We sell to small firms that build their own survey and inspection aircraft on a bought airframe. They want a complete quadcopter kit: they put it together, add their own camera or sensor, and fly it the same week. We expect to sell 3,000 kits a year. It should measure 600 mm diagonally from motor to motor, in an X layout, and swing 10 x 4.5 inch propellers. People buy spare propellers anywhere, so it has to clamp hubs from 6 to 9 mm thick.

The payload is 0.3 kg. Customers' mounts clip onto 10 mm round tubes on 60 mm centres, so give them that at the front, plus somewhere to strap a sensor that has no mount. I want at least 170 mm of clear height underneath. All-up mass with payload must stay under 2 kg, and full thrust should be at least 1.8 times the weight. It has to take a 3 g landing with the payload on, and stand on a 15 degree slope without tipping. Power comes from the 11.1 V, 3,000 mAh packs they already own (115 x 34 x 32 mm, two-pole T-plug), at about 530 W flat out.

It needs satellite positioning and a compass that can be trusted at full power, and it must fly home by itself if the radio drops out or the pack runs low. For the car it has to pack down to 430 mm high with propellers and landing gear still on. It flies outdoors in dry weather, with strong sun, grass and grit. Customers have hex keys and a soldering iron, nothing more, and one broken arm mustn't write off the aircraft.

**Design reasoning**

## What the aircraft has to carry

- **Landing:** 2 kg at 3 g is 2 × 9.81 × 3 = 59 N. I let one skid take all of it. The payload alone presses with 9 N.
- **Thrust:** each rotor is rated at 8.3 N, so 33.2 N in all.
- **Current:** 4 × 12 A = 48 A, or 533 W at 11.1 V. The peak is 4 × 15 A plus 2 A for the electronics, 62 A.
- **Balance:** the payload sits 131 mm ahead of the centre. That adds 0.3 × 9.81 × 131 / (4 × 212) = 0.45 N to each front rotor. Battery, tray and mast lie ahead of it too: 278 g × 15.5 mm + 29 g × 131 mm + 44 g × 32.5 mm = 9,500 g mm, which adds another 0.11 N.

## Choices that set the layout

| Question | Option | Result |
|---|---|---|
| Arm root | One plate, screw rows 20.7 mm apart | 8.3 N × 225 mm / 20.7 mm = 90 N pulling on the screws |
| | **Two plates, 30 mm apart** | 62 N, mostly in the plates' own planes, and room for the autopilot between them |
| Arm | Carbon tube, 16 mm | Stiffer, but needs a separate root clamp and motor mount |
| | **Nylon moulded over a 7 mm carbon rod** | Pad, posts and controller seat in one piece; 12,000 a year pay for the mould |
| Legs | Upright under the plate | 81 mm track, tips at atan(40/289) = 8° |
| | **Splayed 26°** | 320 mm track, 29° sideways |
| Compass | On the top plate | About 17 µT from the battery leads, a third of the earth's field |
| | **On a mast** | About 1 µT |
| Mast | Fixed | 474 mm high, over the 430 mm limit |
| | **Folding** | Below the rotors when stowed |

The tipping angles put the centre of mass at the top plate, 289 mm up, which is higher than it lies. The compass figures are for 48 A in two leads 4.1 mm apart, whose field falls with the square of the distance: 48 mm on the plate, 205 mm on the mast.

## Arms that stay out of the hover's rhythm

The arms rise 8°, and the motors stand square to them. The rod alone bends 8.3 × 220³ / (3 × 120,000 × 118) = 2.1 mm at full thrust. With about 80 g at the tip, that puts the first mode near 35 Hz. Hover turns at roughly 75 to 92 Hz. I estimate the next modes at 65 and 115 Hz, still to be tested.

The lattice is open, so the mould can core it from below, and all its walls have draft. Six brass inserts take the screws: four from the top plate, two from the power plate.

## Rotors: torque needed and given

Ideal hover power is T^1.5 / √(2ρA) for a 254 mm disc. I assume 65% propeller efficiency.

| Case | Thrust | Speed | Torque needed | Motor gives |
|---|---|---|---|---|
| Hover, front rotor, payload on | 4.7 N | 5,400 rpm | 0.08 N m | 0.12 N m for a minute |
| Full thrust | 8.3 N | 7,200 rpm | 0.14 N m | 0.15 N m for seconds |

No gearing is needed. Each 27.5 mm outrunner has two shielded ball bearings in its turned base. A clip under the lower one takes the thrust, and a curved spring washer preloads the pair with about 4 N.

A slit collet grips the shaft when the spinner nut draws it into a tapered collar. The same turn clamps the propeller. Clockwise rotors have left-hand threads, so drag tightens every nut. A 9 mm hub still leaves 4.5 mm of thread.

## Legs, rails and tray

One 16 mm carbon leg sees 59 N × 103 mm = 6.1 N m at its socket, which is 37 MPa in a 1 mm wall. The socket's two inner screws then pull with about 93 N each. Foam sleeves cover the skids.

Two 10 mm carbon rails on 60 mm centres run in rubber grommets and reach 161 mm ahead of the centre. The battery straps up between them. A slotted 60 mm square tray hangs from the rails on two brackets that slide and clamp.

## Power, signals and the mast

The lower plate is also the power board, with one heavy copper plane for each pole. It saves the splices of a power harness. Leads are 12 AWG from the battery, 17 AWG to each controller and 20 AWG to the motor phases. Controllers and bullet connectors are tied under the arms. A divider on the board gives the autopilot a quarter of the pack's voltage, so it can fly home at 10.5 V.

The mast's cone screws down over the hinge and locks it. Raised 14 mm, it frees the mast to fold to the rear. Two unequal pegs let the puck go on one way only, which keeps the compass's heading.

## Pieces, materials and processes at 3,000 kits

| Pieces | Material | Process, and what it asks |
|---|---|---|
| Plates, tray | FR4 | Routed board: round inner corners |
| Arms, leg sockets, tees, rail hangers, tray brackets, propellers | PA6-GF30 | Injection moulded: draft, even walls |
| Puck shells | ASA | Injection moulded, parted at the seam |
| Rail plugs; bore rings | TPE; PP | Injection moulded |
| Grommets; skid sleeves | EPDM; foam | Moulded round core pins |
| Motor bases, bell caps, collets, collars, nuts, mast fittings | Aluminium 6061-T6 | Turned, then milled or slit where needed; the bell cap's spigot and bore in one chucking |
| Mast foot | Aluminium 6061-T6 | Laser-cut flat |
| Flux rings | Steel 11SMnPb30 | Turned, nickel plated |
| Shafts | Stainless 420 | Turned, hardened, ground |

Bought: carbon tubes and rods, stators, magnets, bearings, 30 A controllers, autopilot, GPS module, receiver, connectors and fasteners. The battery is the customer's own type. The box also holds a fused lead and a side cutter.

## Building it and mending it

1. Screw sockets and hangers under the power plate. Add the finished arms and solder their leads.
2. Fit legs, rails, tray and battery.
3. Tape down autopilot and receiver, and plug in their leads while the frame is open.
4. Screw the mast's foot and hinge to the top plate and close it with its 16 screws. Bond in the mast's rod, slide the cone over it and bond on the platform. Then add the puck.
5. Connect the battery through the fused lead, run the motors once without propellers, disarm and unplug. Then fit the propellers, and connect the T-plug last.

To change an arm, lift the top plate, cut the tie round the signal leads, unplug the arm's own lead, undo two screws below and unsolder two joints. At the front right, the mast's cable has to be unplugged too.

## Does it meet the brief?

| Target | Verdict |
|---|---|
| 600 mm diagonal, 10 x 4.5 inch propellers | Met; neighbouring discs clear by about 163 mm |
| Hubs 6 to 9 mm | Met: at 6 mm the stud enters the nut by 8 mm, within its 10.2 mm of thread; at 9 mm, 4.5 mm of thread still holds |
| 10 mm tubes on 60 mm, place for a sensor | Met, but the two share the front of the rails: a large mount takes the tray's place |
| 170 mm clear height | Met: 195 mm at the aerial tips, 205 mm under the tray screws |
| Under 2 kg | Met on the 1.26 kg budget: 1.56 kg with payload. The pieces add up to an estimated 1.39 kg, so 1.69 kg; to be weighed |
| Thrust 1.8 times weight | 2.0 at the heavier mass. Missed in level flight with the payload on the tray, where the front rotors reach their limit first, at 8.3 / 4.7 = 1.77; to be confirmed on a thrust stand. Battery and tray must move back until it reaches 1.8; how far has to be worked out, and the aerial holder may have to make room |
| 3 g landing | Not shown: the leg's 37 MPa leaves out the nylon parts and a landing on the skid's tip. Socket, tee and clamps have to be worked out, then drop-tested |
| 15° slope | Met: about 18° nose-down with payload |
| 11.1 V pack, 530 W | The pack fits. 530 W covers 12 A a motor; full thrust needs 0.14 / 0.0103 = 13.6 A each, about 600 W for seconds; to be measured. Held to 530 W, with power going as T^1.5, the rotors would give 33.2 × (530 / 600)^(2/3) = 30.6 N, 1.84 times the weight. That is too close to rely on, so I ask the buyer: may it draw 600 W for those seconds? |
| Compass at full power, flying home | To be tested in flight |
| 430 mm stowed | Met: about 382 mm, at an outward blade tip |
| Dry weather, sun and grit | To be tested; the motors are open for cooling |
| Built and flown the same week | Not known until a customer's first build is timed |
| Hand tools, replaceable arm | The arm can be replaced, and the kit brings a side cutter for the ties. Tools: missed, since the mast's rod needs adhesive. We must bond the mast at our works, with its cone on. Its platform then overhangs the foot's two screws, but its disc is 14.5 + 150 = 164.5 mm above the foot, so they go in under it with a hex key about 50 mm long |

Weak spots, not yet settled:

- The 115 Hz mode is crossed near full throttle. How far the arm then shakes has to be worked out, and the rod resized if it's too much.
- Full thrust exceeds the motors' one-minute rating, and 62 A exceeds the T-plug's 60 A continuous rating, though not its 75 A peak. How long full thrust may last must be settled before release. The motors' heat in a long hover is still to be measured.
- A landing on one skid's tip puts 59 × 108 / 58 = 110 MPa into the skid tube and strains the tee hardest. It also twists the leg in its clamps with 26 N × 130 mm = 3.4 N m, which only friction holds. If the sums show that the clamps slip, the leg needs a cross pin at each end; if they show that the socket or the tee cracks, that part needs thicker walls.
- There is no fuse, because one that opened would drop the aircraft. The kit brings a lead with a 10 A fuse for the first connection after any soldering, so that a short on the bench can't set the pack alight.
- The T-plug is the only switch, and it lies between the rotors. The kit's instructions have the pilot disarm with the radio's sticks, and see all four rotors stand still, before anyone reaches in. I ask the buyer whether that and the missing fuse will do, or whether a switch outside the rotors is wanted.
- Flight time is an estimated nine minutes with payload.

Still open, and not yet in the model that follows:

- Holding up its release: the places of battery and tray, the buyer's answers on 600 W, fuse and switch, and the sums and tests named above.
- Due before the first kit is packed: the bonded mast, the fused lead and the side cutter.

design.py (build123d, millimetres) builds the pieces and their assembly, and ends with product, the parts list, where each made piece names the folder of its shop programs. Its other words: bodies: what moves as one, the first standing still; joins: how the copies of a body hold; joints: a tree, each at 0 in the pose drawn; after: joints that move first; holds_by: the pair that keeps a setting, or hand, or load; stops: copies that meet at the end of a range; cables: drawn only; order: each copy with the way it comes from, and how far; show: about six seconds of the product at work; comes_out: pulls right out; yearly: how many are made in a year; spec: the ratings, loads, sizes and flows of such a product; drives: what moves each axis; tools: tool points with their payload; balances: it walks, flies, swims or balances. Part 1 of 3:

FILE: design.py
"""600 mm X quadcopter: circuit-board centre plates, upswept lattice arms, four outrunners, T-skids and a folding GPS mast. The front is toward -y."""
from functools import cache
from math import atan, cos, degrees, pi, radians, sin, sqrt, tan

from build123d import *


# ---- Centre frame
WHEELBASE = 600
RISE = 8  # the arms sweep up, and the motors stand square to them
ARM_ANGLES = (225, 315, 45, 135)
ROTORS = ("front right", "front left", "rear left", "rear right")
HANDS = (1, -1, 1, -1)  # 1 turns anticlockwise from above
BLADE_ANGLES = (94, 86, 86, 91)
PLATE = 1.6
GAP = 30  # between the plates
LOWER = 256  # floor to the power plate
DECK = LOWER + PLATE
SEAT = DECK + GAP
TOP = SEAT + PLATE
CORNER, CORNER_HALF = 80.5, 19  # the top plate's cut corner, along and across the arm
TAB, TAB_W = 3, 6
WAIST_X, WAIST_Y, WAIST_HALF = 69, 65, 19
WINDOW = 47
OUTER_SCREW, INNER_SCREW = (75, 11.7), (54.3, 8.3)  # along and across the arm
OUTER_SLOT = 3.5
OPENING = ((57, 0), (72, 4.3), (72, -4.3))  # corner centres of the cable opening in each arm root
OPENING_R = 3
ARROW = ((-10, -38.5), (10, -38.5), (0, -56))
VENT = ((-9.5, 38.5), (9.5, 38.5), (6, 55.5), (-6, 55.5))
MOUNT_X, MOUNT_HOLES, MOUNT_SLOT_AT, MOUNT_SLOT = 52, (26, 27.5), 9, (8.5, 3)  # accessory mount at each side
MAST_AT = 32.5
CLEAR_M25, CLEAR_M3 = 2.7, 3.2
INSERT_BORE, INSERT_L, INSERT_HOLE = 3.5, 4, 5.4  # the catalogue's hole (d + 1) for the heat-set M2.5 insert, whose knurl is 0.3 to 0.5 larger and melts its way in
DRAFT = 0.8

# ---- Power plate
POWER_CORNER, POWER_CORNER_HALF = 82.5, 19.5
TONGUE, TONGUE_HALF = 107.5, 39
TAIL, TAIL_HALF = 95, 39
TONGUE_SLOTS, TONGUE_SLOT_Y, TONGUE_SLOT = (4.5, 14.8, 24.2), -91, (18, 4.2)
TONGUE_EYE = ((33, -81.5), (38.5, -81.5), (34.5, -101.5), (33, -101.5))
TAIL_SLOTS, TAIL_SLOT = (69.5, 78, 86.5), (34, 4.5)
HATCH, HATCH_FRONT, HATCH_REAR = (36, 14), -51.5, 37
STRAP_Y, STRAP_W, STRAP_T = -12, 16, 1.2
ESC_PAD, PLUS_SIDES = (62, 12), (-1, 1, -1, 1)  # solder pads, along and across each arm; the side that plus is on
BATTERY_PLUS, BATTERY_MINUS, MAIN_HOLE, BRANCH_HOLE = (-42, 0), (-44, -25), 3, 1.6  # plated holes in the pads
RELIEF_AT, RELIEF_W = (-64, -23), 8.4  # the tie over the battery lead
SENSE_PADS, SENSE_HOLE = ((25, 39), (29, 39)), 1  # a quarter of the pack's voltage, and ground, for the autopilot
SOLDER_D, SOLDER_H = 6, 2.2
AERIAL_Y, AERIAL_HOLE, AERIAL_SCREWS = 60, 4, 16  # the aerial holder under the tail

# ---- Arm: x from the frame's centre, z = 0 under the top plate
REACH = WHEELBASE / 2
SLOPE = tan(radians(RISE))
ROOT, STEP = 49.5, CORNER + 0.3
ROOT_HALF, ROOT_DEPTH, ROOT_DECK = 12.5, 7, 3
EDGE = ((66, 19.6), (81, 19.8), (96, 19.6), (112, 18.1), (130, 16.6), (150, 15.3), (180, 14.5), (215, 14), (250, 14.1), (271, 14.6))  # x, half width
PAD_R, PAD_RIM, PAD_DEPTH, PAD_T, PAD_HUB, PAD_SPOKE, PAD_RIB, PAD_HOLE, PAD_BEVEL = 25, 3.6, 5.5, 3, 12.5, 8.5, 2.4, 8, 0.9
PAD_SLOT = 4.2  # cored upright; the draft and the motor's lean leave a passage of 3.4 for each M3 screw
SPINE, RAIL, WALL = 5, 2.6, 2.2  # half width of the spine; edge rail; other walls
KEEL = ((100, 13), (281, 10.5))  # x, depth of the spine
NECK, KEEL_PROUD, CHANNEL, ROOF = 262, 3.5, 2.2, 2.8
SPAR_D, SPAR_L, SPAR_FROM, SPAR_DEEP, SPAR_RISE, SPAR_PIN = 7, 198, 82.5, 7.2, 8.5, 1.5  # the carbon rod that is moulded into the spine; the arm's modes (35, 65, 115 Hz) miss the hover's 75 to 92 Hz
DIMPLE_X, DIMPLE_D, DIMPLE_DEEP = 266, 10, 0.5
BAY, FIRST_BAY, BAYS = 28.5, 153.5, 4  # the lattice's pitch
RIB_DEPTH = 12
POST_FOOT, GUSSET = (69, 81), ((84.5, -15.5), (96, -7.4))
BOSS = 7.6
CROWN_LIFT, CROWN_R = 0.45, 31

# ---- Motor: z = 0 on its pad
MOTOR_D = 27.5
BASE_FOOT, BASE_CONE, BASE_H = 25, 3.5, 5
MOTOR_HOLES = (16, 19)  # standard crossed pairs of M3
WASHER_T = 0.5  # ISO 7089, to spread each screw over its slot
TUBE_D, TUBE_TOP, TUBE_BORE, SHOULDER_D = 10, 23.3, 6.5, 12
LEAD_SLOT, LEAD_FROM, LEAD_CORNER, LEAD_FLOOR, LEAD_END = 6.4, 6.5, 2.5, 2.4, 16
BEARING_D, BEARING_BORE, BEARING_W, BALLS, BALL_D, BALL_CIRCLE = 7.938, 3.175, 3.571, 7, 1.588, 5.5  # R2-5
STATOR_D, STATOR_Z, STACK, TEETH, TOOTH_W, YOKE_D, SHOE, COIL_END = 22, 8, 12, 12, 1.8, 13, 0.8, 1.6
POLES, MAGNET_T, MAGNET_ARC = 14, 1.5, 20  # north and south in turn
RING_Z, RING_TOP, RING_WALL = 5.8, 21.5, 1
RING_BORE = MOTOR_D - 2 * RING_WALL
CAP_RIM, CAP_CONE, CAP_TOP, CAP_FLAT, CAP_BOSS = 22.3, 27, 29, 13, 8
CAP_BORE, CAP_CEILING, CAP_CEILING_D = 23, 24, 14
CAP_VENTS, VENT_D, VENT_CIRCLE = 4, 5.5, 17
CASTLE_H, CASTLE_D, NOTCH_ARC = 3, 25.4, 20.6  # the cap's teeth, which space the magnets
SHAFT_D, SHAFT_FOOT, SHAFT_TOP = 3.17, -2, 40
STOP_D, STOP_H, STOP_SEAT = 4, 0.8, 4.2  # the shaft's collar, which ends its pressing, and its seat in the cap
PRESS, SPIGOT_PRESS = 0.025, 0.06  # shaft in the cap, cap in the flux ring
CLIP_GROOVE, CLIP_GROOVE_W, CLIP_T = 2.3, 0.7, 0.6  # DIN 6799
BOW_OD, BOW_ID, BOW_T = 6.2, 3.4, 0.1  # curved spring washer, 1.2 high when free: about 4 N on the bearings, for any gap from 0.4 to 1

# ---- Propeller adapter and propeller
STUD = 5  # M5; left-hand on the clockwise rotors, so that drag tightens every nut
COLLET_Z, COLLET_D, COLLET_TAPER, COLLET_BORE, COLLET_DEEP, SLIT, SLIT_DEEP = 29.6, 7.2, 10, 3.175, 11, 0.5, 9  # slides on the shaft until the nut closes it
THREAD_Z, STUD_TOP = 41.5, 51  # the nut clamps hubs from 6 to 9 thick
COLLAR_Z, COLLAR_D, DRIVER_D, DRIVER_T, COLLAR_BORE = 30.4, 9, 12, 1.5, 5.1
HUB_Z, HUB_D, HUB_BELOW, HUB_ABOVE, HUB_BORE, HUB_RECESS, HUB_RECESS_H = 37, 12.5, 4, 3.5, 6, 8, 3
NUT_Z = HUB_Z + HUB_BELOW + HUB_ABOVE
NUT_FLANGE, NUT_FLANGE_T, NUT_D, NUT_TIP, NUT_H, NUT_THREAD, NUT_DRILLED = 13, 1.5, 10.5, 4.5, 16.5, 10.2, 11.5
TOMMY_D, TOMMY_Z = 2, 13.7
PROP_D, PITCH, BLADE_LAND, BLADE_NOSE, CAMBER = 254, 114, 0.8, 0.25, 0.045
# radius, leading edge, trailing edge, height of the chord's middle, thickness, steepest slope
BLADE = ((0, 3.4, -3.4, 0, 4.2, 0), (6, 4.2, -3.4, 0.1, 4.1, 0.3), (12, 5.8, -3.5, 0.4, 3.8, 0.55), (20, 7.8, -3.9, 0.8, 3.3, 0.62), (30, 9.6, -5.4, 1.2, 2.8, 0.6), (40, 10.9, -9, 1.2, 2.5, 1),
         (50, 11.7, -11.9, 1.2, 2.3, 1), (62, 12.1, -13.3, 1.2, 2.1, 1), (76, 11.9, -13.3, 1.4, 1.9, 1), (90, 11, -12.3, 1.7, 1.7, 1), (104, 9.3, -10.4, 2.1, 1.5, 1), (116, 7.1, -7.8, 2.6, 1.3, 1), (PROP_D / 2, 4.3, -4.5, 3, 1.1, 1))

# ---- Speed controller and its ties
ESC, ESC_X, ESC_SKIN = (45, 24, 11), 150, 0.4
TIE_W, TIE_T, TIE_HEAD = 2.5, 1, (5, 4.7, 3.6)
ESC_TIE_X, LEAD_TIE_X, TIE_HEADS = 161, 200, (0, 0, 180, 0)
BULLET_D, BULLET_L = 5, 24  # 3.5 mm pair in its sleeve
BULLETS = ((-SPINE - BULLET_D / 2, KEEL_PROUD - BULLET_D / 2), (0, -BULLET_D / 2), (SPINE + BULLET_D / 2, KEEL_PROUD - BULLET_D / 2))

# ---- Landing gear
TRACK, SPLAY = 320, 26
LEG_D, LEG_L, SKID_D, SKID_L, TUBE_WALL = 16, 250, 10, 250, 1
SLEEVE_D, SLEEVE_L, SLEEVE_FROM, SLEEVE_BORE, SLEEVE_BANDS, GROOVE_W, GROOVE_DEEP = 21, 105, 25, 9, 5, 4, 1.2
SKID_Z = SLEEVE_D / 2
LEG_SPAN = (LOWER - SKID_Z) / cos(radians(SPLAY))
SOCKET_X = TRACK / 2 - LEG_SPAN * sin(radians(SPLAY))
TEE_L, TEE_D, TEE_NECK, TEE_H, TEE_STOP, TEE_SLIT, TEE_EAR, TEE_EAR_H, TEE_FLOOR = 44, 14.4, 20.4, 34, 14, 1.2, 8.4, 5.5, 3.5
TEE_SCREWS = ((-13.3, 28.5), (13.3, 28.5), (0, 9.5))
SOCKET_D, SOCKET_L, SOCKET_VENT, SOCKET_SLIT, SOCKET_SLIT_FROM, SOCKET_PLAY = 21, 38, 13, 1.5, 19, 0.15
SOCKET_STOP = LEG_SPAN - TEE_STOP - LEG_L
FLANGE, FLANGE_X, FLANGE_HOLES = (36, 38, 4.4), 3.5, (26, 28)
PINCH_AT, PINCH_OUT, PINCH_EAR, PINCH_HALF, PINCH_NUT = 32.5, 13.8, 9, 5, 3

# ---- Rails and tray
RAILS, RAIL_D, RAIL_Z, RAIL_FRONT, RAIL_L = 60, 10, 240, -161, 260  # standard 60 mm gimbal rails
HANGER_Y, HANGER_D, HANGER_T, HANGER_BORE, HANGER_SCREWS, HANGER_BOSS, PEG = 74.5, 20, 3, 14, 14, 6.8, 3
GROMMET_OD, GROMMET_FLANGE, GROMMET_BORE = 16.2, 2, 9.8  # a rail pushes through its pair with about 55 N
TRAY, TRAY_Y, TRAY_R, TRAY_DROP = 60, -131, 6, 30.4
TRAY_SLOTS = ((0, 4, 40), (8.4, 4, 39), (17.3, 5, 39), (25, 4, 52))  # x, width, length
BRACKETS, BRACKET_T, BRACKET_VEE, BRACKET_BAR, TRAY_SCREW_X = 49, 8, 8.3, 4.4, 12.5
BRACKET_LEAN, BRACKET_OUT = 54, 7  # each leg's slope, and its outer face from the rail's centre
HOOK_FROM, HOOK_TO, HOOK_TOP, HOOK_MOUTH = 24, 34.8, 7.2, (-2, 3.5)
BRACKET_WINDOW = ((13.7, 1.6, 1.9), (23.7, 2, 2.8))  # its round ends: down the leg, outward, radius
HOOK_BORE, HOOK_SLIT, HOOK_SLIT_AT = 10.1, 1.2, 0.9  # slides on the rail until its screw draws the slit in: 0.1 N m holds 50 N a hook
HOOK_SCREW_AT, HOOK_NUT_FROM, HOOK_NUT_ROOM = 8.8, -1.9, 3.6
PLUG_HEAD, PLUG_HEAD_H, PLUG_STEM = 10.4, 3, 7

# ---- GPS mast
FOOT_SPAN, FOOT_W, FOOT_T, FOOT_SLOT_AT, FOOT_SLOT = 40, 7, 1.9, 13.8, 7.5
MAST_Z = TOP + FOOT_T
CONE_D, CONE_SKIRT, CONE_NECK_Z, CONE_NECK, CONE_H = 14, 8, 24, 8, 30
FORK_D, FORK_H, SPIGOT_D, SPIGOT_FLATS, SPIGOT_PLAY = 9, 11.5, 8, 6, 0.1  # the hinge's fork, keyed in the foot
PIVOT_Z, PIVOT_D, PIVOT_L, FORK_W, TONGUE_T, TONGUE_ROUND = 8.5, 2, 8, 3.175, 3.1, 4
HOLDER_D, HOLDER_SHOULDER, HOLDER_THREAD_TOP, HOLDER_TOP, HOLDER_FLOOR = 6, 13.7, 21, 24, 14.5
LOCK_D, LOCK_PITCH, LOCK_TURNS = 7, 0.75, 19  # M7 x 0.75: the cone is screwed down onto the foot; raised by 19 pitches, it frees the hinge
CONE_SOCKET, CONE_THREAD, CONE_DRILL, CONE_DRILLED = 12.5, 22.2, 6.2, 24.5
ROD_D, ROD_L = 4, 150
ROD_Z = MAST_Z + HOLDER_FLOOR
PLATFORM_D, PLATFORM_NECK, PLATFORM_T, PLATFORM_H, PLATFORM_SOCKET, TAPE = 25, 8, 1.5, 10, 8.5, 1
PUCK_PEGS = ((-10.4, 2.5), (10.4, 2))  # y and diameter of the platform's holes; they are unequal, so the compass goes on one way only
PLATFORM_Z = ROD_Z + ROD_L - PLATFORM_SOCKET
PUCK_D, PUCK_FLAT, PUCK_DOME, PUCK_DISH, PUCK_WALL, PUCK_SCREWS, PUCK_BOARD = 54, 28, 9.5, 6.5, 2, 42, (-1.6, 1.2)
PUCK_Z = PLATFORM_Z + PLATFORM_H + TAPE + PUCK_DISH
SCALLOP_R, SCALLOP_AT, SCALLOP_Z = 16, 30, 18.8
NOSE_D, NOSE_END, GPS_CABLE, CABLE_GRIP = 7.5, 29.5, 3.5, 0.4
MAST_TIES = (426, 353.5)

# ---- Electronics and battery
PIN = 2.54
PHASE, BRANCH, MAIN, SIGNAL, MAST_WIRE = 1.8, 2.4, 4, 1.1, 0.8  # outside diameters of the leads: 20, 17, 12, 26 and 28 AWG
PILOT, PILOT_Y, PILOT_TAPE, PILOT_BOARD, PILOT_PINS, PILOT_USB = (44, 70, 13), -8, 2, 5.6, 29, -21
PILOT_Z = DECK + PILOT_TAPE
GPS_SOCKET, PILOT_SOCKETS = (-16, -20), ((-17, 14), (-17, 20), (16, 21))
PILOT_ANALOGUE, PILOT_JP1, PILOT_LEDGE, PILOT_LEDGE_Z = 15, (-9.5, 20.5), (8.5, 9), 9.5
SERVO_PLUG_H, JUMPER_H = 14, 6
LEAD_PITCH, GPS_POLES, COMPASS_POLES = 1.25, 5, 4  # the autopilot's Molex PicoBlade sockets
GPS_PLUG_W, COMPASS_PLUG_W = ((poles - 1) * LEAD_PITCH + 2 for poles in (GPS_POLES, COMPASS_POLES))
LEAD_PLUG, LEAD_PLUG_IN, PLUG_GRIP, PUCK_PLUG_W, PUCK_SOCKET_Y = (COMPASS_PLUG_W, 2.2, 5), 3.5, 0.04, 7, 16  # the puck's plug has six poles at 1 mm
RECEIVER, RECEIVER_X, RECEIVER_PINS, RECEIVER_COAX = (40, 21, 9), 47, 14, (-16.5, -13.5)
AERIAL_D, AERIAL_L, AERIAL_FORK, AERIAL_SEAT, AERIAL_SWEEP = 3, 80, 8, 4, 30  # two guide tubes, square to each other and swept back
BATTERY, BATTERY_Y, BATTERY_PAD = (34, 115, 32), -15.5, 2
T_PLUG, T_PLUG_AT, T_PLUG_WAY, T_POLES, T_SOCKET_L, T_JOINT, T_SLEEVE = (13.5, 8, 7), (-92.5, 16, 256), (-0.15, 0.83, -0.53), 6.6, 14, 5, 11
T_BLADE, T_BLADE_TURNS = (4, 1.6), ((-1, 0), (1, 90))  # side and turn of each blade; standard Deans T: minus is the stem, plus the crossbar

ON_FLOOR = (Align.CENTER, Align.CENTER, Align.MIN)
HANGING = (Align.CENTER, Align.CENTER, Align.MAX)
SIDES = (-1, 1)


def turned(angle, along, across):
    """A point given along and across an arm, in the frame's x and y."""
    a = radians(angle)
    return along * cos(a) - across * sin(a), along * sin(a) + across * cos(a)


def ring(outer, inner, length):
    with BuildPart() as part:
        Cylinder(outer / 2, length, align=ON_FLOOR)
        Hole(inner / 2)
    return part.part


def spun(*outline):
    """The half section of a turned piece, as (radius, z)."""
    with BuildSketch(Plane.XZ) as section:
        Polygon(*outline, align=None)
    return section.sketch


def rounded(corners, radius):
    """An outline that runs round corner centres at that radius."""
    with BuildSketch() as outline:
        Polygon(*corners, align=None)
        offset(amount=radius)
    face = outline.face()
    return face if face.normal_at().Z > 0 else -face


# ---------------------------------------------------------------- Plates
def top_plate_outline():
    with BuildSketch() as plate:
        (ax, ay), (bx, by) = turned(45, CORNER, -CORNER_HALF), turned(45, CORNER, CORNER_HALF)
        quarter = [(WAIST_X, WAIST_HALF), (ax, ay), (bx, by), (WAIST_HALF, WAIST_Y)]
        half = quarter + [(-x, y) for x, y in quarter[::-1]]
        Polygon(*half, *[(-x, -y) for x, y in half], align=None)
        with PolarLocations(CORNER, 4, 45):
            Rectangle(2 * TAB, TAB_W)
        fillet(plate.vertices(), 1.2)
        RectangleRounded(WINDOW, WINDOW, 4, mode=Mode.SUBTRACT)
        add(rounded(ARROW, 1), mode=Mode.SUBTRACT)
        add(rounded(VENT, 1.5), mode=Mode.SUBTRACT)
        for angle in ARM_ANGLES:
            add(rounded(OPENING, OPENING_R).rotate(Axis.Z, angle), mode=Mode.SUBTRACT)
            for side in SIDES:
                with Locations(turned(angle, OUTER_SCREW[0], side * (OUTER_SCREW[1] + OUTER_SLOT / 2))):
                    SlotCenterToCenter(OUTER_SLOT, CLEAR_M25, rotation=angle + 90, mode=Mode.SUBTRACT)
                with Locations(turned(angle, INNER_SCREW[0], side * INNER_SCREW[1])):
                    Circle(CLEAR_M25 / 2, mode=Mode.SUBTRACT)
        with GridLocations(2 * MAST_AT, 2 * MAST_AT, 2, 2):
            Circle(CLEAR_M3 / 2, mode=Mode.SUBTRACT)
        with GridLocations(2 * MOUNT_X, 0, 2, 1):
            with GridLocations(*MOUNT_HOLES, 2, 2):
                Circle(CLEAR_M3 / 2, mode=Mode.SUBTRACT)
            with PolarLocations(MOUNT_SLOT_AT, 4):
                SlotOverall(*MOUNT_SLOT, mode=Mode.SUBTRACT)
    return plate.sketch


def make_top_plate():
    with BuildPart() as plate:
        extrude(top_plate_outline(), PLATE, dir=(0, 0, 1))
    return plate.part


POST_HOLES = [turned(a, OUTER_SCREW[0], s * OUTER_SCREW[1]) for a in ARM_ANGLES for s in SIDES]
SOCKET_HOLES = [(s * (SOCKET_X + FLANGE_X + u * FLANGE_HOLES[0] / 2), v * FLANGE_HOLES[1] / 2) for s in SIDES for u in SIDES for v in SIDES]
HANGERS = [(s * RAILS / 2, e * HANGER_Y) for s in SIDES for e in SIDES]
HANGER_HOLES = [(x + s * HANGER_SCREWS / 2, y) for x, y in HANGERS for s in SIDES]
AERIAL_HOLES = [(s * AERIAL_SCREWS / 2, AERIAL_Y) for s in SIDES]
ESC_PADS = [(turned(a, ESC_PAD[0], s * ESC_PAD[1]), turned(a, ESC_PAD[0], -s * ESC_PAD[1])) for a, s in zip(ARM_ANGLES, PLUS_SIDES)]  # plus, minus


def power_plate_outline():
    with BuildSketch() as plate:
        (ax, ay), (bx, by) = turned(45, POWER_CORNER, -POWER_CORNER_HALF), turned(45, POWER_CORNER, POWER_CORNER_HALF)
        half = [(TONGUE_HALF, -TONGUE), (bx, -by), (ax, -ay), (WAIST_X, -WAIST_HALF), (WAIST_X, WAIST_HALF), (ax, ay), (bx, by), (TAIL_HALF, TAIL)]
        Polygon(*half, *[(-x, y) for x, y in half[::-1]], align=None)
        fillet(plate.vertices(), 4)
        with Locations((0, HATCH_FRONT), (0, HATCH_REAR)):
            RectangleRounded(*HATCH, 2.5, mode=Mode.SUBTRACT)
        with Locations([(0, y) for y in TAIL_SLOTS]):
            SlotOverall(*TAIL_SLOT, mode=Mode.SUBTRACT)
        for side in SIDES:
            with Locations([(side * x, TONGUE_SLOT_Y) for x in TONGUE_SLOTS]):
                SlotOverall(*TONGUE_SLOT, rotation=90, mode=Mode.SUBTRACT)
            add(rounded([(side * x, y) for x, y in TONGUE_EYE], 1.3), mode=Mode.SUBTRACT)
            with Locations((side * (BATTERY[0] + STRAP_T) / 2, STRAP_Y)):
                SlotOverall(STRAP_W + 4, 3, rotation=90, mode=Mode.SUBTRACT)  # for the battery strap
            with Locations((RELIEF_AT[0], RELIEF_AT[1] + side * (RELIEF_W + TIE_T + 0.5) / 2)):
                SlotCenterToCenter(TIE_W - 0.3, TIE_T + 0.5, mode=Mode.SUBTRACT)
        with Locations(POST_HOLES + SOCKET_HOLES + HANGER_HOLES + AERIAL_HOLES):
            Circle(CLEAR_M25 / 2, mode=Mode.SUBTRACT)
        with Locations((0, AERIAL_Y)):
            Circle(AERIAL_HOLE / 2, mode=Mode.SUBTRACT)
        with Locations(HANGERS):
            Circle(CLEAR_M3 / 2, mode=Mode.SUBTRACT)
    return plate.sketch


def make_power_plate():
    with BuildPart() as plate:
        extrude(power_plate_outline(), PLATE, dir=(0, 0, 1))
        with Locations(BATTERY_PLUS, BATTERY_MINUS):
            Hole(MAIN_HOLE / 2)
        with Locations([at for pair in ESC_PADS for at in pair]):
            Hole(BRANCH_HOLE / 2)
        with Locations(*SENSE_PADS):
            Hole(SENSE_HOLE / 2)
    return plate.part


def make_solder_joint():
    ball = (SOLDER_D**2 / 4 + SOLDER_H**2) / (2 * SOLDER_H)
    with BuildPart() as joint:
        with Locations((0, 0, SOLDER_H - ball)):
            Sphere(ball)
        split(bisect_by=Plane.XY)
    return joint.part


TRAY_HOLES = [(s * TRAY_SCREW_X, e * BRACKETS / 2) for e in SIDES for s in SIDES]


def tray_outline():
    with BuildSketch() as tray:
        RectangleRounded(TRAY, TRAY, TRAY_R)
        for x, width, length in TRAY_SLOTS:
            with Locations([(at, 0) for at in {x, -x}]):
                SlotOverall(length, width, rotation=90, mode=Mode.SUBTRACT)
        with Locations(TRAY_HOLES):
            Circle(CLEAR_M25 / 2, mode=Mode.SUBTRACT)
    return tray.sketch


def make_tray():
    with BuildPart() as tray:
        extrude(tray_outline(), PLATE, dir=(0, 0, 1))
    return tray.part


# ---------------------------------------------------------------- Arm
def crest(x):
    return PLATE + (x - STEP) * SLOPE


def keel(x):
    (x0, deep), (x1, shallow) = KEEL
    return crest(x) - deep - (shallow - deep) * (x - x0) / (x1 - x0)


def half_width(x):
    (x0, w0), (x1, w1) = next(pair for pair in zip(EDGE, EDGE[1:]) if x <= pair[1][0])
    return w0 + (w1 - w0) * (x - x0) / (x1 - x0)


ON_PAD = Pos(REACH, 0, crest(REACH)) * Rot(0, -RISE, 0)
SPAR = Pos(SPAR_FROM, 0, crest(SPAR_FROM) - SPAR_DEEP) * Rot(0, 90 - SPAR_RISE, 0)
SPAR_PINS = (ESC_TIE_X - 1.8, LEAD_TIE_X - 1.8)


def crown(x):
    """The arch across the arm: how far its top lies over the flat spine, and its radius. It fades out at root and pad."""
    outboard = max(x - 245, 0)
    return CROWN_LIFT + (max(115 - x, 0) / 21) ** 2 + (outboard / 17) ** 2, CROWN_R + (max(200 - x, 0) / 19) ** 2 + (outboard / 9) ** 2


def across(outline, half):
    """A side view, as (x, z), drawn out to both sides."""
    with BuildPart() as prism:
        with BuildSketch(Plane.XZ):
            Polygon(*outline, align=None)
        extrude(amount=half, both=True)
    return prism.part


def pocket(face, start, height):
    """A drafted core that rises from z = start."""
    with BuildPart() as core:
        extrude(Pos(0, 0, start) * face, height, taper=DRAFT)
    return core.part


def under_crest(depth, x0, x1):
    return across([(x0, -50), (x1, -50), (x1, crest(x1) - depth), (x0, crest(x0) - depth)], 40)


@cache
def arm_top():
    """All that lies under the arm's upper face: the plate's seat, the rising spine and the arched flanks."""
    wide, sections = 45, []
    for x in range(15, 361, 15):
        lift, radius = crown(x)
        top, sag = crest(x) + lift, wide**2 / (2 * radius)
        left, right = (x, -wide, top - sag), (x, wide, top - sag)
        sections.append(Wire([Edge.make_bezier(left, (x, 0, top + sag), right), Edge.make_line(right, (x, wide, -70)), Edge.make_line((x, wide, -70), (x, -wide, -70)), Edge.make_line((x, -wide, -70), left)]))
    with BuildPart() as top:
        add(across([(20, -60), (355, -60), (355, crest(355)), (STEP + 0.1, crest(STEP + 0.1)), (STEP, 0), (20, 0)], wide - 2))
        add(Solid.make_loft(sections), mode=Mode.INTERSECT)
        with BuildSketch():
            with Locations((CORNER, 0)):
                RectangleRounded(2 * TAB + 0.6, TAB_W + 0.6, 1.2)  # the top plate's tab clocks the arm
        extrude(amount=5, taper=-2, mode=Mode.SUBTRACT)
        ball = DIMPLE_D**2 / (8 * DIMPLE_DEEP)
        with Locations(Pos(DIMPLE_X, 0, crest(DIMPLE_X)) * Rot(0, -RISE, 0) * Pos(0, 0, ball - DIMPLE_DEEP)):
            Sphere(ball, rotation=(90, 0, 0), mode=Mode.SUBTRACT)
        bevel = spun((PAD_R - PAD_BEVEL - 1, 1), (PAD_R + 1, -PAD_BEVEL - 1), (PAD_R + 4, 1))  # breaks the edge of the guard rim
        revolve(ON_PAD * Rot(0, 0, -130) * bevel, Axis(ON_PAD.position, ON_PAD.z_axis.direction), 260, mode=Mode.SUBTRACT)
    return top.part


def arm_plan(z, inset):
    pad = PAD_R - inset
    side = [(x, w - inset) for x, w in EDGE] + [(REACH - pad * cos(radians(47)), pad * sin(radians(47)))]
    with BuildSketch(Plane.XY.offset(z)) as plan:
        with BuildLine():
            for s in SIDES:
                Spline([(x, s * w) for x, w in side], tangents=[(1, s * 0.02), (sin(radians(47)), s * cos(radians(47)))])
            ThreePointArc(side[-1], (REACH + pad, 0), (side[-1][0], -side[-1][1]))
            Polyline(side[0], (ROOT + inset, ROOT_HALF - 0.6 * inset), (ROOT + inset, 0.6 * inset - ROOT_HALF), (side[0][0], -side[0][1]))
        make_face()
    return plan.sketch


def lattice():
    """The windows on one side of the spine, each by its corners."""
    def edge(x):
        return x, half_width(x) - RAIL - 0.3

    def spine(x):
        return x, SPINE + 0.3

    windows = [[(83.5, 8), (84.8, 8), (90, 13.8), (83.5, 13.8)], [spine(86), spine(93.8), (93.8, 13.6)], [spine(96.5), spine(104.6), (96.5, 12.6)],
               [spine(108.8), spine(110.8), edge(110.8), edge(96)], [spine(113.2), spine(114.4), edge(124), edge(113.2)],
               [spine(117.6), spine(123.6), (123.6, 11.4)], [spine(125.8), spine(131.6), (125.8, 11.4)],
               [spine(134.8), spine(137.2), edge(137.2), edge(127)], [spine(139.4), spine(141), edge(149.4), edge(139.4)]]
    for k in range(BAYS):
        x, between = FIRST_BAY + k * BAY, FIRST_BAY + (k + 0.5) * BAY
        windows.append([spine(x - 9), spine(x + 9), edge(x + 1.6), edge(x - 1.6)])
        windows.append([spine(between - 2.3), spine(between + 2.3), edge(between + 9.6), edge(between - 9.6)])
    return windows


def pad_windows():
    with BuildSketch() as windows:
        Circle(PAD_R - PAD_RIM)
        Circle(PAD_HUB, mode=Mode.SUBTRACT)
        for angle in (45, -45):
            Rectangle(2 * PAD_R, PAD_SPOKE, rotation=angle, mode=Mode.SUBTRACT)
        Rectangle(PAD_RIB, 2 * PAD_R, mode=Mode.SUBTRACT)
        with Locations((-PAD_R, 0)):
            Rectangle(15, 2 * PAD_R, mode=Mode.SUBTRACT)
        fillet(windows.vertices(), 1.2)
        Circle(PAD_HOLE / 2)
        with PolarLocations(sum(MOTOR_HOLES) / 4, 4, 45):
            SlotCenterToCenter((MOTOR_HOLES[1] - MOTOR_HOLES[0]) / 2, PAD_SLOT)
    return windows.sketch


ROOT_SCREWS = [(x, s * y) for x, y in (OUTER_SCREW, INNER_SCREW) for s in SIDES]


def insert_pin(deep=0):
    """The hole for an insert, from z = 0 down, with a drafted core beyond it in a tall boss."""
    r = INSERT_BORE / 2
    beyond = [(r - 0.3, -INSERT_HOLE), (r - 0.45, -deep), (0, -deep)] if deep else [(0, -INSERT_HOLE)]
    with BuildPart() as pin:
        revolve(spun((0, 0), (r + 0.2, 0), (r, -0.3), (r, -INSERT_HOLE), *beyond), Axis.Z)
    return pin.part


def make_arm_rod():
    with BuildPart() as rod:
        Cylinder(SPAR_D / 2, SPAR_L, align=ON_FLOOR)
    return rod.part


def arm_top_holes():
    """Holes for the inserts, and those of the two pins that hold the rod down in the mould; the ties cover them"""
    pins = [Pos(x, 0, crest(x) - SPAR_DEEP) * Solid.make_cone(SPAR_PIN / 2, SPAR_PIN / 2 + 0.2, SPAR_DEEP + 1) - SPAR * make_arm_rod() for x in SPAR_PINS]
    return [Pos(x, y) * insert_pin(GAP / 2 - 1 if x == OUTER_SCREW[0] else 0) for x, y in ROOT_SCREWS] + pins


@cache
def arm_body():
    """The arm before its upper face is shaped. Everything narrows downward."""
    high, low, end = 40, -GAP - 2, NECK
    pad_under = PAD_DEPTH / cos(radians(RISE))
    with BuildPart() as hollow:  # the root is a shell that opens downward
        inside = [(ROOT + WALL + 0.8, ROOT_HALF - 2.2), (EDGE[0][0] + 0.5, EDGE[0][1] - WALL - 0.9)] + [(x, half_width(x) - WALL - 0.9) for x in (81, 96, 112, 126)]
        add(pocket(rounded(inside + [(x, -y) for x, y in inside[::-1]], 0.8), low, 32))
        add(across([(40, -40), (130, -40), (130, crest(130) - RIB_DEPTH), (STEP, crest(STEP) - RIB_DEPTH), (STEP - 0.3, -ROOT_DECK), (40, -ROOT_DECK)], 30), mode=Mode.INTERSECT)
    with BuildPart() as arm:
        loft([arm_plan(high, -0.1), arm_plan(low, (high - low) * tan(radians(DRAFT)) - 0.1)], ruled=True)
        with BuildSketch(Plane.XZ):
            with BuildLine():
                Spline((POST_FOOT[1], -GAP), *GUSSET, (118, keel(118) + KEEL_PROUD), tangents=[(0.12, 1), (1, keel(119) - keel(118))])
                Polyline((118, keel(118) + KEEL_PROUD), (end, keel(end) + KEEL_PROUD), (REACH - PAD_R, crest(REACH - PAD_R) - pad_under), (330, crest(330) - pad_under), (330, crest(330) + 1), (STEP - 4, 2.1), (45, 1),
                         (45, -ROOT_DEPTH), (POST_FOOT[0] - 7, -ROOT_DEPTH), (POST_FOOT[0], -GAP), (POST_FOOT[1], -GAP))
            make_face()
        extrude(amount=30, both=True, mode=Mode.INTERSECT)
        add(hollow.part, mode=Mode.SUBTRACT)
        # posts down to the power plate, each tied to its side wall, and short bosses for the inner screws
        for x, y in ROOT_SCREWS:
            depth = GAP if x == OUTER_SCREW[0] else ROOT_DEPTH
            with Locations((x, y, -depth)):
                Cone(BOSS / 2 - depth * tan(radians(DRAFT)), BOSS / 2, depth - 1, align=ON_FLOOR)
        for side in SIDES:
            with BuildSketch(Plane.XY.offset(-GAP)):
                with Locations((OUTER_SCREW[0], side * (OUTER_SCREW[1] + 4.1))):
                    Rectangle(WALL, 4.2)
            extrude(amount=GAP - 1, taper=-DRAFT)
            with Locations(Location((OUTER_SCREW[0], side * OUTER_SCREW[1], -GAP), (180, 0, 0))):
                add(insert_pin(GAP / 2 - 1), mode=Mode.SUBTRACT)
        cores = [pocket(rounded(OPENING, OPENING_R + 0.1), -8, 10)]
        for corners in lattice():
            for side in SIDES:
                with BuildSketch(mode=Mode.PRIVATE) as window:
                    Polygon(*[(x, side * y) for x, y in corners[::side]], align=None)
                    fillet(window.vertices(), 0.6)
                    offset(amount=0.25)
                cores.append(pocket(window.face(), crest(corners[0][0]) - 15, 22))
        for face in pad_windows().faces().filter_by(lambda f: f.center().Y > -1):
            core = pocket(Pos(REACH + PAD_T / 2 * SLOPE, 0) * face, crest(REACH) - 11, 25)
            cores += [core, core.mirror(Plane.XZ)] if face.center().Y > 1 else [core]
        add(cores, mode=Mode.SUBTRACT)
        # the neck, the shoulders and the pad are cored from below
        neck = [(end + 2.5, SPINE + 2), (end + 5, 10), (REACH - PAD_R + 1, 10.5), (REACH - PAD_R + 1, SPINE + 2)]
        cells = [pocket(rounded([(x, side * y) for x, y in neck], 1.8), keel(end), 20) for side in SIDES]
        cells += [pocket(rounded([(83.6, side * 14), (93.6, side * 14), (93.6, side * 16.2), (83.6, side * 16.3)], 0.8), keel(STEP) - 1, 20) for side in SIDES]
        add([cell & under_crest(ROOF, 70, 330) for cell in cells], mode=Mode.SUBTRACT)
        with BuildSketch(mode=Mode.PRIVATE) as recess:
            with Locations((REACH + PAD_T / 2 * SLOPE, 0)):
                Circle(PAD_R - PAD_RIM + 0.3)
        add(pocket(recess.face(), crest(REACH) - 11, 20) & under_crest(PAD_T / cos(radians(RISE)), 70, 330), mode=Mode.SUBTRACT)
        # the keel carries the rod from the root into the pad; the rod lies on the cores of its cells, and the walls between them close round it
        for x in (STEP + 0.4, KEEL[1][0]):
            with BuildSketch(Plane.YZ.offset(x)):
                Polygon((0.15 - SPINE, keel(x)), (SPINE - 0.15, keel(x)), (SPINE, keel(x) + 9), (-SPINE, keel(x) + 9), align=None)
        loft(ruled=True)
        walls = [STEP + 6, 112, FIRST_BAY - BAY / 2] + [FIRST_BAY + (k + 0.5) * BAY for k in range(BAYS - 1)] + [end - 1]
        for a, b in zip(walls, walls[1:]):
            cell = pocket(rounded([(a + 2.2, 1 - CHANNEL), (b - 2.2, 1 - CHANNEL), (b - 2.2, CHANNEL - 1), (a + 2.2, CHANNEL - 1)], 1), keel(a) - 1, 20)
            add(cell & under_crest(SPAR_DEEP, 70, 330), mode=Mode.SUBTRACT)
        with Locations(SPAR):
            add(make_arm_rod(), mode=Mode.SUBTRACT)
    return arm.part


def make_arm():
    with BuildPart() as arm:
        add(arm_body())
        add(arm_top(), mode=Mode.INTERSECT)
        add(arm_top_holes(), mode=Mode.SUBTRACT)
    return arm.part


# ---------------------------------------------------------------- Motor
MOTOR_SCREWS = [turned(45 + 90 * k, MOTOR_HOLES[k % 2] / 2, 0) for k in range(4)]
BEARING_SEAT = BEARING_D + 0.02  # both bearings are bonded in on one mandrel, so they lie in line and keep their radial play
BEARING_ZS = (0, TUBE_TOP - BEARING_W)


def make_motor_base():
    seat, bore, tube = BEARING_SEAT / 2, TUBE_BORE / 2, TUBE_D / 2 - 0.02
    with BuildPart() as base:
        revolve(spun((seat + 0.3, 0), (BASE_FOOT / 2, 0), (MOTOR_D / 2, BASE_CONE), (MOTOR_D / 2, BASE_H), (SHOULDER_D / 2, BASE_H), (SHOULDER_D / 2, STATOR_Z), (tube, STATOR_Z), (tube, TUBE_TOP - 0.3), (tube - 0.3, TUBE_TOP),
                     (seat + 0.3, TUBE_TOP), (seat, TUBE_TOP - 0.3), (seat, BEARING_ZS[1]), (bore, BEARING_ZS[1]), (bore, BEARING_W), (seat, BEARING_W), (seat, 0.3)), Axis.Z)
        with Locations(MOTOR_SCREWS):
            Cylinder(1.5, BASE_H, align=ON_FLOOR, mode=Mode.SUBTRACT)  # M3
        with BuildSketch(Plane.XY.offset(LEAD_FLOOR)):
            with Locations((-LEAD_FROM - 6, 0)):
                RectangleRounded(12, LEAD_SLOT, LEAD_CORNER)  # way out for the leads
        extrude(amount=BASE_H, mode=Mode.SUBTRACT)
    return base.part


def make_bearing_outer():
    r, w = BEARING_D / 2, BEARING_W
    with BuildPart() as outer:
        revolve(spun((r - 0.6, 0), (r - 0.1, 0), (r, 0.1), (r, w - 0.1), (r - 0.1, w), (r - 0.6, w), (r - 0.6, w - 0.3), (2.4, w - 0.3), (2.4, w - 0.6), (r - 0.7, w - 0.6),
                     (r - 0.7, 0.6), (2.4, 0.6), (2.4, 0.3), (r - 0.6, 0.3)), Axis.Z)  # with both shields
        with Locations((0, 0, w / 2)):
            with PolarLocations(BALL_CIRCLE / 2, BALLS):
                Sphere(BALL_D / 2)  # the balls are drawn with this ring
    return outer.part


def make_bearing_inner():
    with BuildPart() as inner:
        add(ring(4.7, BEARING_BORE, BEARING_W))
        with Locations((0, 0, BEARING_W / 2)):
            Torus(BALL_CIRCLE / 2, BALL_D / 2 + 0.02, mode=Mode.SUBTRACT)  # raceway
    return inner.part


def make_stator_core():
    with BuildPart() as core:
        with BuildSketch(Plane.XY.offset(STATOR_Z)):
            Circle(STATOR_D / 2)
            Circle(STATOR_D / 2 - SHOE, mode=Mode.SUBTRACT)
            with PolarLocations(STATOR_D / 2, TEETH, 180 / TEETH):
                Rectangle(3, 1.3, mode=Mode.SUBTRACT)  # slot mouths
            with PolarLocations((YOKE_D + STATOR_D - SHOE) / 4 - 0.2, TEETH):
                Rectangle((STATOR_D - YOKE_D) / 2, TOOTH_W)
            Circle(YOKE_D / 2)
            Circle(TUBE_D / 2, mode=Mode.SUBTRACT)
        extrude(amount=STACK)
    return core.part


def make_stator_winding():
    inner, outer, middle = YOKE_D / 2 + 0.1, STATOR_D / 2 - SHOE - 0.35, STATOR_Z + STACK / 2
    with BuildPart() as coil:
        for r, width in ((inner, 3.3), (outer, 4.8)):
            with BuildSketch(Plane.YZ.offset(r)):
                with Locations((0, middle)):
                    RectangleRounded(width, STACK + 2 * COIL_END, 1.5)
        loft(ruled=True)
        with Locations((STATOR_D / 2, 0, middle)):
            Box(STATOR_D, TOOTH_W, STACK, mode=Mode.SUBTRACT)
    with BuildPart() as winding:
        with PolarLocations(0, TEETH):
            add(coil.part)
        with Locations((0, 0, STATOR_Z - COIL_END - 0.4)):
            add(ring(2 * inner + 3, 2 * inner + 1, 0.9))  # links between the coils
        with Locations((-inner - 1.6, 0, LEAD_FLOOR + 1)):
            Box(2, 3, STATOR_Z - COIL_END - LEAD_FLOOR - 0.6, align=ON_FLOOR)
        with BuildSketch(Plane.YZ.offset(-LEAD_END)):
            with Locations((0, (LEAD_FLOOR + BASE_H) / 2)):
                SlotOverall(LEAD_SLOT - 0.4, 2.3)  # sleeve over the three lead joints
        extrude(amount=LEAD_END - inner - 1.8)
    return winding.part


def make_flux_ring():
    with BuildPart() as flux:
        with Locations((0, 0, RING_Z)):
            add(ring(MOTOR_D, RING_BORE, RING_TOP - RING_Z))
        chamfer(flux.edges().group_by(Axis.Z)[-1], 0.2)
    return flux.part


def make_magnet():
    outer = RING_BORE / 2 - 0.02
    with BuildPart() as magnet:
        revolve(spun((outer - MAGNET_T, STATOR_Z), (outer, STATOR_Z), (outer, STATOR_Z + STACK), (outer - MAGNET_T, STATOR_Z + STACK)), Axis.Z, MAGNET_ARC)
    return magnet.part


def make_bell_cap():
    spigot, bore, seat, foot = (RING_BORE + SPIGOT_PRESS) / 2, (SHAFT_D - PRESS) / 2, STOP_SEAT / 2, STATOR_Z + STACK
    with BuildPart() as notch:
        revolve(spun((STATOR_D / 2, foot - CASTLE_H), (MOTOR_D / 2, foot - CASTLE_H), (MOTOR_D / 2, foot), (STATOR_D / 2, foot)), Axis.Z, NOTCH_ARC)
    with BuildPart() as cap:
        revolve(spun((seat + 0.2, CAP_CEILING), (CAP_CEILING_D / 2, CAP_CEILING), (CAP_BORE / 2, RING_TOP), (CAP_BORE / 2, foot - CASTLE_H), (CASTLE_D / 2 - 0.3, foot - CASTLE_H), (CASTLE_D / 2, foot - CASTLE_H + 0.3),
                     (CASTLE_D / 2, foot + 0.1), (spigot, foot + 0.4), (spigot, RING_TOP), (MOTOR_D / 2, RING_TOP), (MOTOR_D / 2, CAP_RIM), (CAP_FLAT / 2, CAP_CONE), (CAP_BOSS / 2, CAP_CONE),
                     (CAP_BOSS / 2, CAP_TOP - 0.3), (CAP_BOSS / 2 - 0.3, CAP_TOP), (bore, CAP_TOP), (bore, CAP_CEILING + STOP_H), (seat, CAP_CEILING + STOP_H), (seat, CAP_CEILING + 0.2)), Axis.Z)
        with PolarLocations(0, POLES, (MAGNET_ARC - NOTCH_ARC) / 2):
            add(notch.part, mode=Mode.SUBTRACT)
        with Locations((0, 0, CAP_TOP)):
            with PolarLocations(VENT_CIRCLE / 2, CAP_VENTS):
                Hole(VENT_D / 2)
    return cap.part


def make_shaft():
    with BuildPart() as shaft:
        with Locations((0, 0, SHAFT_FOOT)):
            Cylinder(SHAFT_D / 2, SHAFT_TOP - SHAFT_FOOT, align=ON_FLOOR)
        chamfer(shaft.edges().filter_by(GeomType.CIRCLE), 0.3)
        with Locations((0, 0, CAP_CEILING)):
            Cylinder(STOP_D / 2, STOP_H, align=ON_FLOOR)
        with Locations((0, 0, -CLIP_T)):
            add(ring(SHAFT_D + 1, CLIP_GROOVE, CLIP_GROOVE_W), mode=Mode.SUBTRACT)
    return shaft.part


def make_spring_washer():
    """As it sits: its crown on the bearing's inner ring, its tips under the cap."""
    rise, half = CAP_CEILING - TUBE_TOP - BOW_T, BOW_OD / 2
    radius = (half**2 + rise**2) / (2 * rise)
    with BuildPart() as washer:
        with Locations((0, 0, radius + BOW_T)):
            Cylinder(radius + BOW_T, BOW_OD + 1, rotation=(90, 0, 0))
            Cylinder(radius, BOW_OD + 1, rotation=(90, 0, 0), mode=Mode.SUBTRACT)
        with Locations((0, 0, -1)):
            add(ring(BOW_OD, BOW_ID, 3), mode=Mode.INTERSECT)
    return washer.part


def make_clip():
    with BuildPart() as clip:
        add(ring(6, CLIP_GROOVE, CLIP_T))
        with BuildSketch():
            Polygon((0, -0.97), (1.2, -0.97), (3.2, -1.9), (3.2, 1.9), (1.2, 0.97), (0, 0.97), align=None)
        extrude(amount=CLIP_T, mode=Mode.SUBTRACT)
    return clip.part


# ---------------------------------------------------------------- Propeller and adapter
def collet_cone(radius):
    """The height at which the collet's taper has this radius."""
    return COLLET_Z + (COLLET_D / 2 - radius) / tan(radians(COLLET_TAPER))


def make_collet():
    r, bore = STUD / 2, COLLET_BORE / 2
    with BuildPart() as collet:
        revolve(spun((bore + 0.3, COLLET_Z), (COLLET_D / 2, COLLET_Z), (r, collet_cone(r)), (r, STUD_TOP - 0.5), (r - 0.5, STUD_TOP), (0, STUD_TOP), (0, COLLET_Z + COLLET_DEEP), (bore, COLLET_Z + COLLET_DEEP), (bore, COLLET_Z + 0.3)), Axis.Z)
        with Locations((0, 0, COLLET_Z)):
            for angle in (0, 90):
                Box(2 * COLLET_D, SLIT, SLIT_DEEP, rotation=(0, 0, angle), align=ON_FLOOR, mode=Mode.SUBTRACT)
    return collet.part


COLLAR_MOUTH = COLLET_D - 2 * (COLLAR_Z - COLLET_Z) * tan(radians(COLLET_TAPER))


def make_collar():
    bore = COLLAR_BORE / 2
    with BuildPart() as collar:
        revolve(spun((COLLAR_MOUTH / 2, COLLAR_Z), (COLLAR_D / 2 - 0.3, COLLAR_Z), (COLLAR_D / 2, COLLAR_Z + 0.3), (COLLAR_D / 2, HUB_Z - DRIVER_T), (DRIVER_D / 2, HUB_Z - DRIVER_T), (DRIVER_D / 2, HUB_Z), (bore, HUB_Z), (bore, collet_cone(bore))), Axis.Z)
    return collar.part


NUT_BULGE, NUT_WAIST = 26, 5  # radius of the spinner's flank, and the height at which it begins

def make_spinner():
    with BuildPart() as nut:
        with BuildSketch(Plane.XZ):
            with BuildLine():
                Polyline((NUT_TIP / 2 + 0.8, NUT_H - 1), (NUT_TIP / 2 - 0.4, NUT_H), (0, NUT_H), (0, NUT_THREAD), (STUD / 2, NUT_THREAD), (STUD / 2, 0), (NUT_FLANGE / 2, 0), (NUT_FLANGE / 2, NUT_FLANGE_T), (NUT_D / 2, NUT_FLANGE_T + 0.6), (NUT_D / 2, NUT_WAIST))
                RadiusArc((NUT_D / 2, NUT_WAIST), (NUT_TIP / 2 + 0.8, NUT_H - 1), -NUT_BULGE)
            make_face()
        revolve(axis=Axis.Z)
        Cylinder(2.1, NUT_DRILLED, align=ON_FLOOR, mode=Mode.SUBTRACT)
        with Locations((0, 0, TOMMY_Z)):
            Cylinder(TOMMY_D / 2, NUT_FLANGE, rotation=(0, 90, 0), mode=Mode.SUBTRACT)  # for the tommy bar
    return nut.part


def camber_line(row, u):
    """The point of a blade section's mean line at u, from the trailing edge (0) to the leading edge (1)."""
    r, lead, trail, height, _, steepest = row
    chord, slope = lead - trail, min(steepest, PITCH / (2 * pi * max(r, 1)))
    return Vector(r, trail + u * chord, height + (u - 0.5) * chord * slope + CAMBER * min(r / 30, 1) * chord * 4 * u * (1 - u))


def blade_noses(row):
    """The blunt points of the trailing and the leading edge, where the mould parts."""
    return camber_line(row, 0) - Vector(0, BLADE_NOSE, 0), camber_line(row, 1) + Vector(0, BLADE_NOSE, 0)


def blade_section(row):
    shape = ((0, 0), (0.15, 0.3), (0.35, 0.7), (0.55, 0.96), (0.75, 0.95), (0.9, 0.6), (1, 0))  # thickness along the chord
    upper, lower = ([camber_line(row, u) + Vector(0, 0, s * (BLADE_LAND + (row[4] - BLADE_LAND) * t) / 2) for u, t in shape] for s in (1, -1))
    at, (tail, nose) = [u for u, _ in shape], blade_noses(row)
    return Wire([Edge.make_spline(upper, parameters=at), Edge.make_line(upper[-1], nose), Edge.make_line(nose, lower[-1]),
                 Edge.make_spline(lower, parameters=at), Edge.make_line(lower[0], tail), Edge.make_line(tail, upper[0])])


def make_propeller_ccw():
    blade = Solid.make_loft([blade_section(row) for row in BLADE])
    r = HUB_D / 2
    with BuildPart() as propeller:
        add(blade & Pos(PROP_D / 2 + HUB_BORE / 4, 0) * Box(PROP_D, 60, 60, mode=Mode.PRIVATE))
        add(propeller.part.rotate(Axis.Z, 180))
        revolve(spun((0, -HUB_BELOW), (r - 0.08, -HUB_BELOW), (r, 0), (r - 0.08, HUB_ABOVE), (0, HUB_ABOVE)), Axis.Z)
        revolve(spun((0, -HUB_BELOW), (HUB_RECESS / 2, -HUB_BELOW), (HUB_RECESS / 2, HUB_RECESS_H - HUB_BELOW), (HUB_BORE / 2 + 0.05, HUB_RECESS_H - HUB_BELOW), (HUB_BORE / 2, 0), (HUB_BORE / 2 + 0.05, HUB_ABOVE), (0, HUB_ABOVE)), Axis.Z, mode=Mode.SUBTRACT)
    return propeller.part


def make_propeller_cw():
    with BuildPart() as propeller:
        add(mirror(make_propeller_ccw(), Plane.XZ, mode=Mode.PRIVATE))
    return propeller.part


def make_bore_ring():
    with BuildPart() as bore_ring:
        add(ring(HUB_RECESS + 0.1, STUD + 0.15, HUB_RECESS_H))  # yields into the hub and centres it on the stud; the collar keeps it in
    return bore_ring.part


# ---------------------------------------------------------------- Speed controller: z = 0 against the keel
def make_esc_sleeve():
    length, width, height = ESC
    with BuildPart() as sleeve:
        with BuildSketch(Plane.YZ):
            with Locations((0, -height / 2)):
                RectangleRounded(width, height, 3)
                RectangleRounded(width - 2 * ESC_SKIN, height - 2 * ESC_SKIN, 3 - ESC_SKIN, mode=Mode.SUBTRACT)
        extrude(amount=length / 2, both=True)
    return sleeve.part


def make_esc_board():
    length, width, height = ESC
    with BuildPart() as esc:
        with Locations((4, 0, -height / 2)):
            Box(length - 10, width - 2 * ESC_SKIN, 1.6)
        with Locations((4, 0, -height / 2 - 0.8)):
            with GridLocations(9, 9, 3, 2):
                Box(6.5, 6, 2.3, align=HANGING)  # the bridge's six transistors
        with Locations((4, 0, ESC_SKIN - height)):
            Box(length - 14, width - 6.5, height / 2 - 3.1 - ESC_SKIN, align=ON_FLOOR)  # heat spreader
        with Locations((8, 0, 0.8 - height / 2)):
            Box(7, 7, 1.2, align=ON_FLOOR)  # processor
        with Locations((-3, -5, 0.8 - height / 2), (-3, 5, 0.8 - height / 2)):
            Box(6.5, 6, 2.3, align=ON_FLOOR)  # 5 V regulators
        with Locations((5 - length / 2, 0, -height / 2)):
            Cylinder(4.1, 11, rotation=(90, 0, 0))  # capacitor
    return esc.part


def make_bullet():
    with BuildPart() as bullet:
        Cylinder(BULLET_D / 2, BULLET_L, rotation=(0, 90, 0))
        chamfer(bullet.edges().filter_by(GeomType.CIRCLE), 0.9)
    return bullet.part


def arm_tie(x, under):
    """A tie drawn round the arm at x and round the circles (y, z, radius) under it."""
    lift, radius = crown(x)
    half, top = half_width(x) - 0.1, crest(x) - keel(x) + lift - 0.08
    with BuildSketch() as bundle:
        with BuildLine():
            sag = half**2 / (2 * radius)
            ThreePointArc((-half, top - sag), (0, top), (half, top - sag))
            corners, at = [(half, top - sag), (half, KEEL_PROUD)], Vector(half, KEEL_PROUD)
            Line(*corners)
            for k, (y, z, r) in enumerate(under):  # straight runs, and arcs where the strap bears
                if k == 0:
                    to = Vector(y, z) - at
                    way = to.normalized().rotate(Axis.Z, degrees(atan(r / sqrt(to.length**2 - r**2))))
                on = Vector(y, z) + way.rotate(Axis.Z, 90) * r
                Line(at, on)
                way = (Vector(*under[k + 1][:2]) - Vector(y, z)).normalized() if k + 1 < len(under) else Vector(-1, 0)
                at = Vector(y, z) + way.rotate(Axis.Z, 90) * r
                RadiusArc(on, at, r)
            if at.X > 0.01:
                Line(at, (0, at.Y))
            mirror([e for e in edges() if e.center().X > 0.01], Plane.YZ)
        make_face()
    with BuildPart() as tie:
        with BuildSketch(Plane.YZ):
            add(offset(bundle.sketch, TIE_T, mode=Mode.PRIVATE))
            add(bundle.sketch, mode=Mode.SUBTRACT)
        extrude(amount=TIE_W / 2, both=True)
        with Locations((0, -half - TIE_HEAD[2] / 2 - 0.3, KEEL_PROUD - 0.5)):
            Box(TIE_HEAD[1], TIE_HEAD[2], TIE_HEAD[0])
    return tie.part


def make_esc_tie():
    return arm_tie(ESC_TIE_X, [(ESC[1] / 2 - 3, 3 - ESC[2], 3)])


def make_lead_tie():
    return arm_tie(LEAD_TIE_X, [(*BULLETS[k], BULLET_D / 2) for k in (2, 1)])


def small_tie(bundle, spread):
    with BuildPart() as tie:
        with BuildSketch():
            SlotCenterToCenter(spread, bundle + 2 * TIE_T)
            SlotCenterToCenter(spread, bundle, mode=Mode.SUBTRACT)
        extrude(amount=TIE_W / 2, both=True)
        with Locations((spread / 2, bundle / 2 + TIE_HEAD[2] / 2 + 0.3)):
            Box(TIE_HEAD[0], TIE_HEAD[2], TIE_HEAD[1])
    return tie.part


MAST_SPREAD = (ROD_D + GPS_CABLE) / 2 + 0.1


def make_mast_tie():
    return small_tie(ROD_D, MAST_SPREAD)


def make_relief_tie():
    """Through the power plate and over both battery leads; z = 0 under the plate."""
    with BuildSketch() as bundle:
        Rectangle(RELIEF_W, PLATE + MAIN, align=(Align.CENTER, Align.MIN))
        fillet(bundle.vertices().group_by(Axis.Y)[-1], MAIN / 2)
    with BuildPart() as tie:
        with BuildSketch(Plane.YZ):
            add(offset(bundle.sketch, TIE_T, mode=Mode.PRIVATE))
            add(bundle.sketch, mode=Mode.SUBTRACT)
        extrude(amount=TIE_W / 2, both=True)
        with Locations((0, 0, PLATE + MAIN + 0.3)):
            Box(TIE_HEAD[1], TIE_HEAD[0], TIE_HEAD[2], align=ON_FLOOR)
    return tie.part


def make_loom_tie():
    return small_tie(4.4, 1.6)


# ---------------------------------------------------------------- Landing gear
def carbon_tube(d, length):
    with BuildPart() as tube:
        add(ring(d, d - 2 * TUBE_WALL, length))
        chamfer([e for e in tube.edges().filter_by(GeomType.CIRCLE) if e.radius > (d - TUBE_WALL) / 2], 0.3)
    return tube.part


def make_leg_tube():
    return carbon_tube(LEG_D, LEG_L)


def make_skid_tube():
    return carbon_tube(SKID_D, SKID_L)


def make_rail():
    return carbon_tube(RAIL_D, RAIL_L)


def make_skid_sleeve():
    with BuildPart() as sleeve:
        add(ring(SLEEVE_D, SLEEVE_BORE, SLEEVE_L))
        with Locations([(0, 0, k * SLEEVE_L / SLEEVE_BANDS - GROOVE_W / 2) for k in range(1, SLEEVE_BANDS)]):
            add(ring(SLEEVE_D + 2, SLEEVE_D - 2 * GROOVE_DEEP, GROOVE_W), mode=Mode.SUBTRACT)
        fillet([e for e in sleeve.edges().filter_by(GeomType.CIRCLE) if e.radius > SLEEVE_D / 2 - 0.1], 0.8)
    return sleeve.part


def about_y(*outline):
    with BuildPart() as part:
        with BuildSketch():
            Polygon(*outline, align=None)
        revolve(axis=Axis.Y)
    return part.part


def nut_pocket(across_flats, depth):
    with BuildPart() as hexagon:
        with BuildSketch():
            RegularPolygon(across_flats / 2 + 0.05, 6, major_radius=False, rotation=30)
        extrude(amount=depth, taper=-DRAFT)
    return hexagon.part


def tee_seat():
    """The leg's seat with its stop and lead-in, and the slit that runs down into the skid's bore."""
    leg = LEG_D / 2
    with BuildPart() as seat:
        add(about_y((0, TEE_STOP), (leg, TEE_STOP), (leg, TEE_H - 0.6), (leg + 0.6, TEE_H), (0, TEE_H)))
        with BuildSketch(Plane.YZ):
            Polygon((SKID_D / 2 - 0.5, -TEE_SLIT / 2), (TEE_H, -TEE_SLIT / 2 - 0.3), (TEE_H, TEE_SLIT / 2 + 0.3), (SKID_D / 2 - 0.5, TEE_SLIT / 2), align=None)
        extrude(amount=TEE_L / 2 + 3, both=True)
    return seat.part
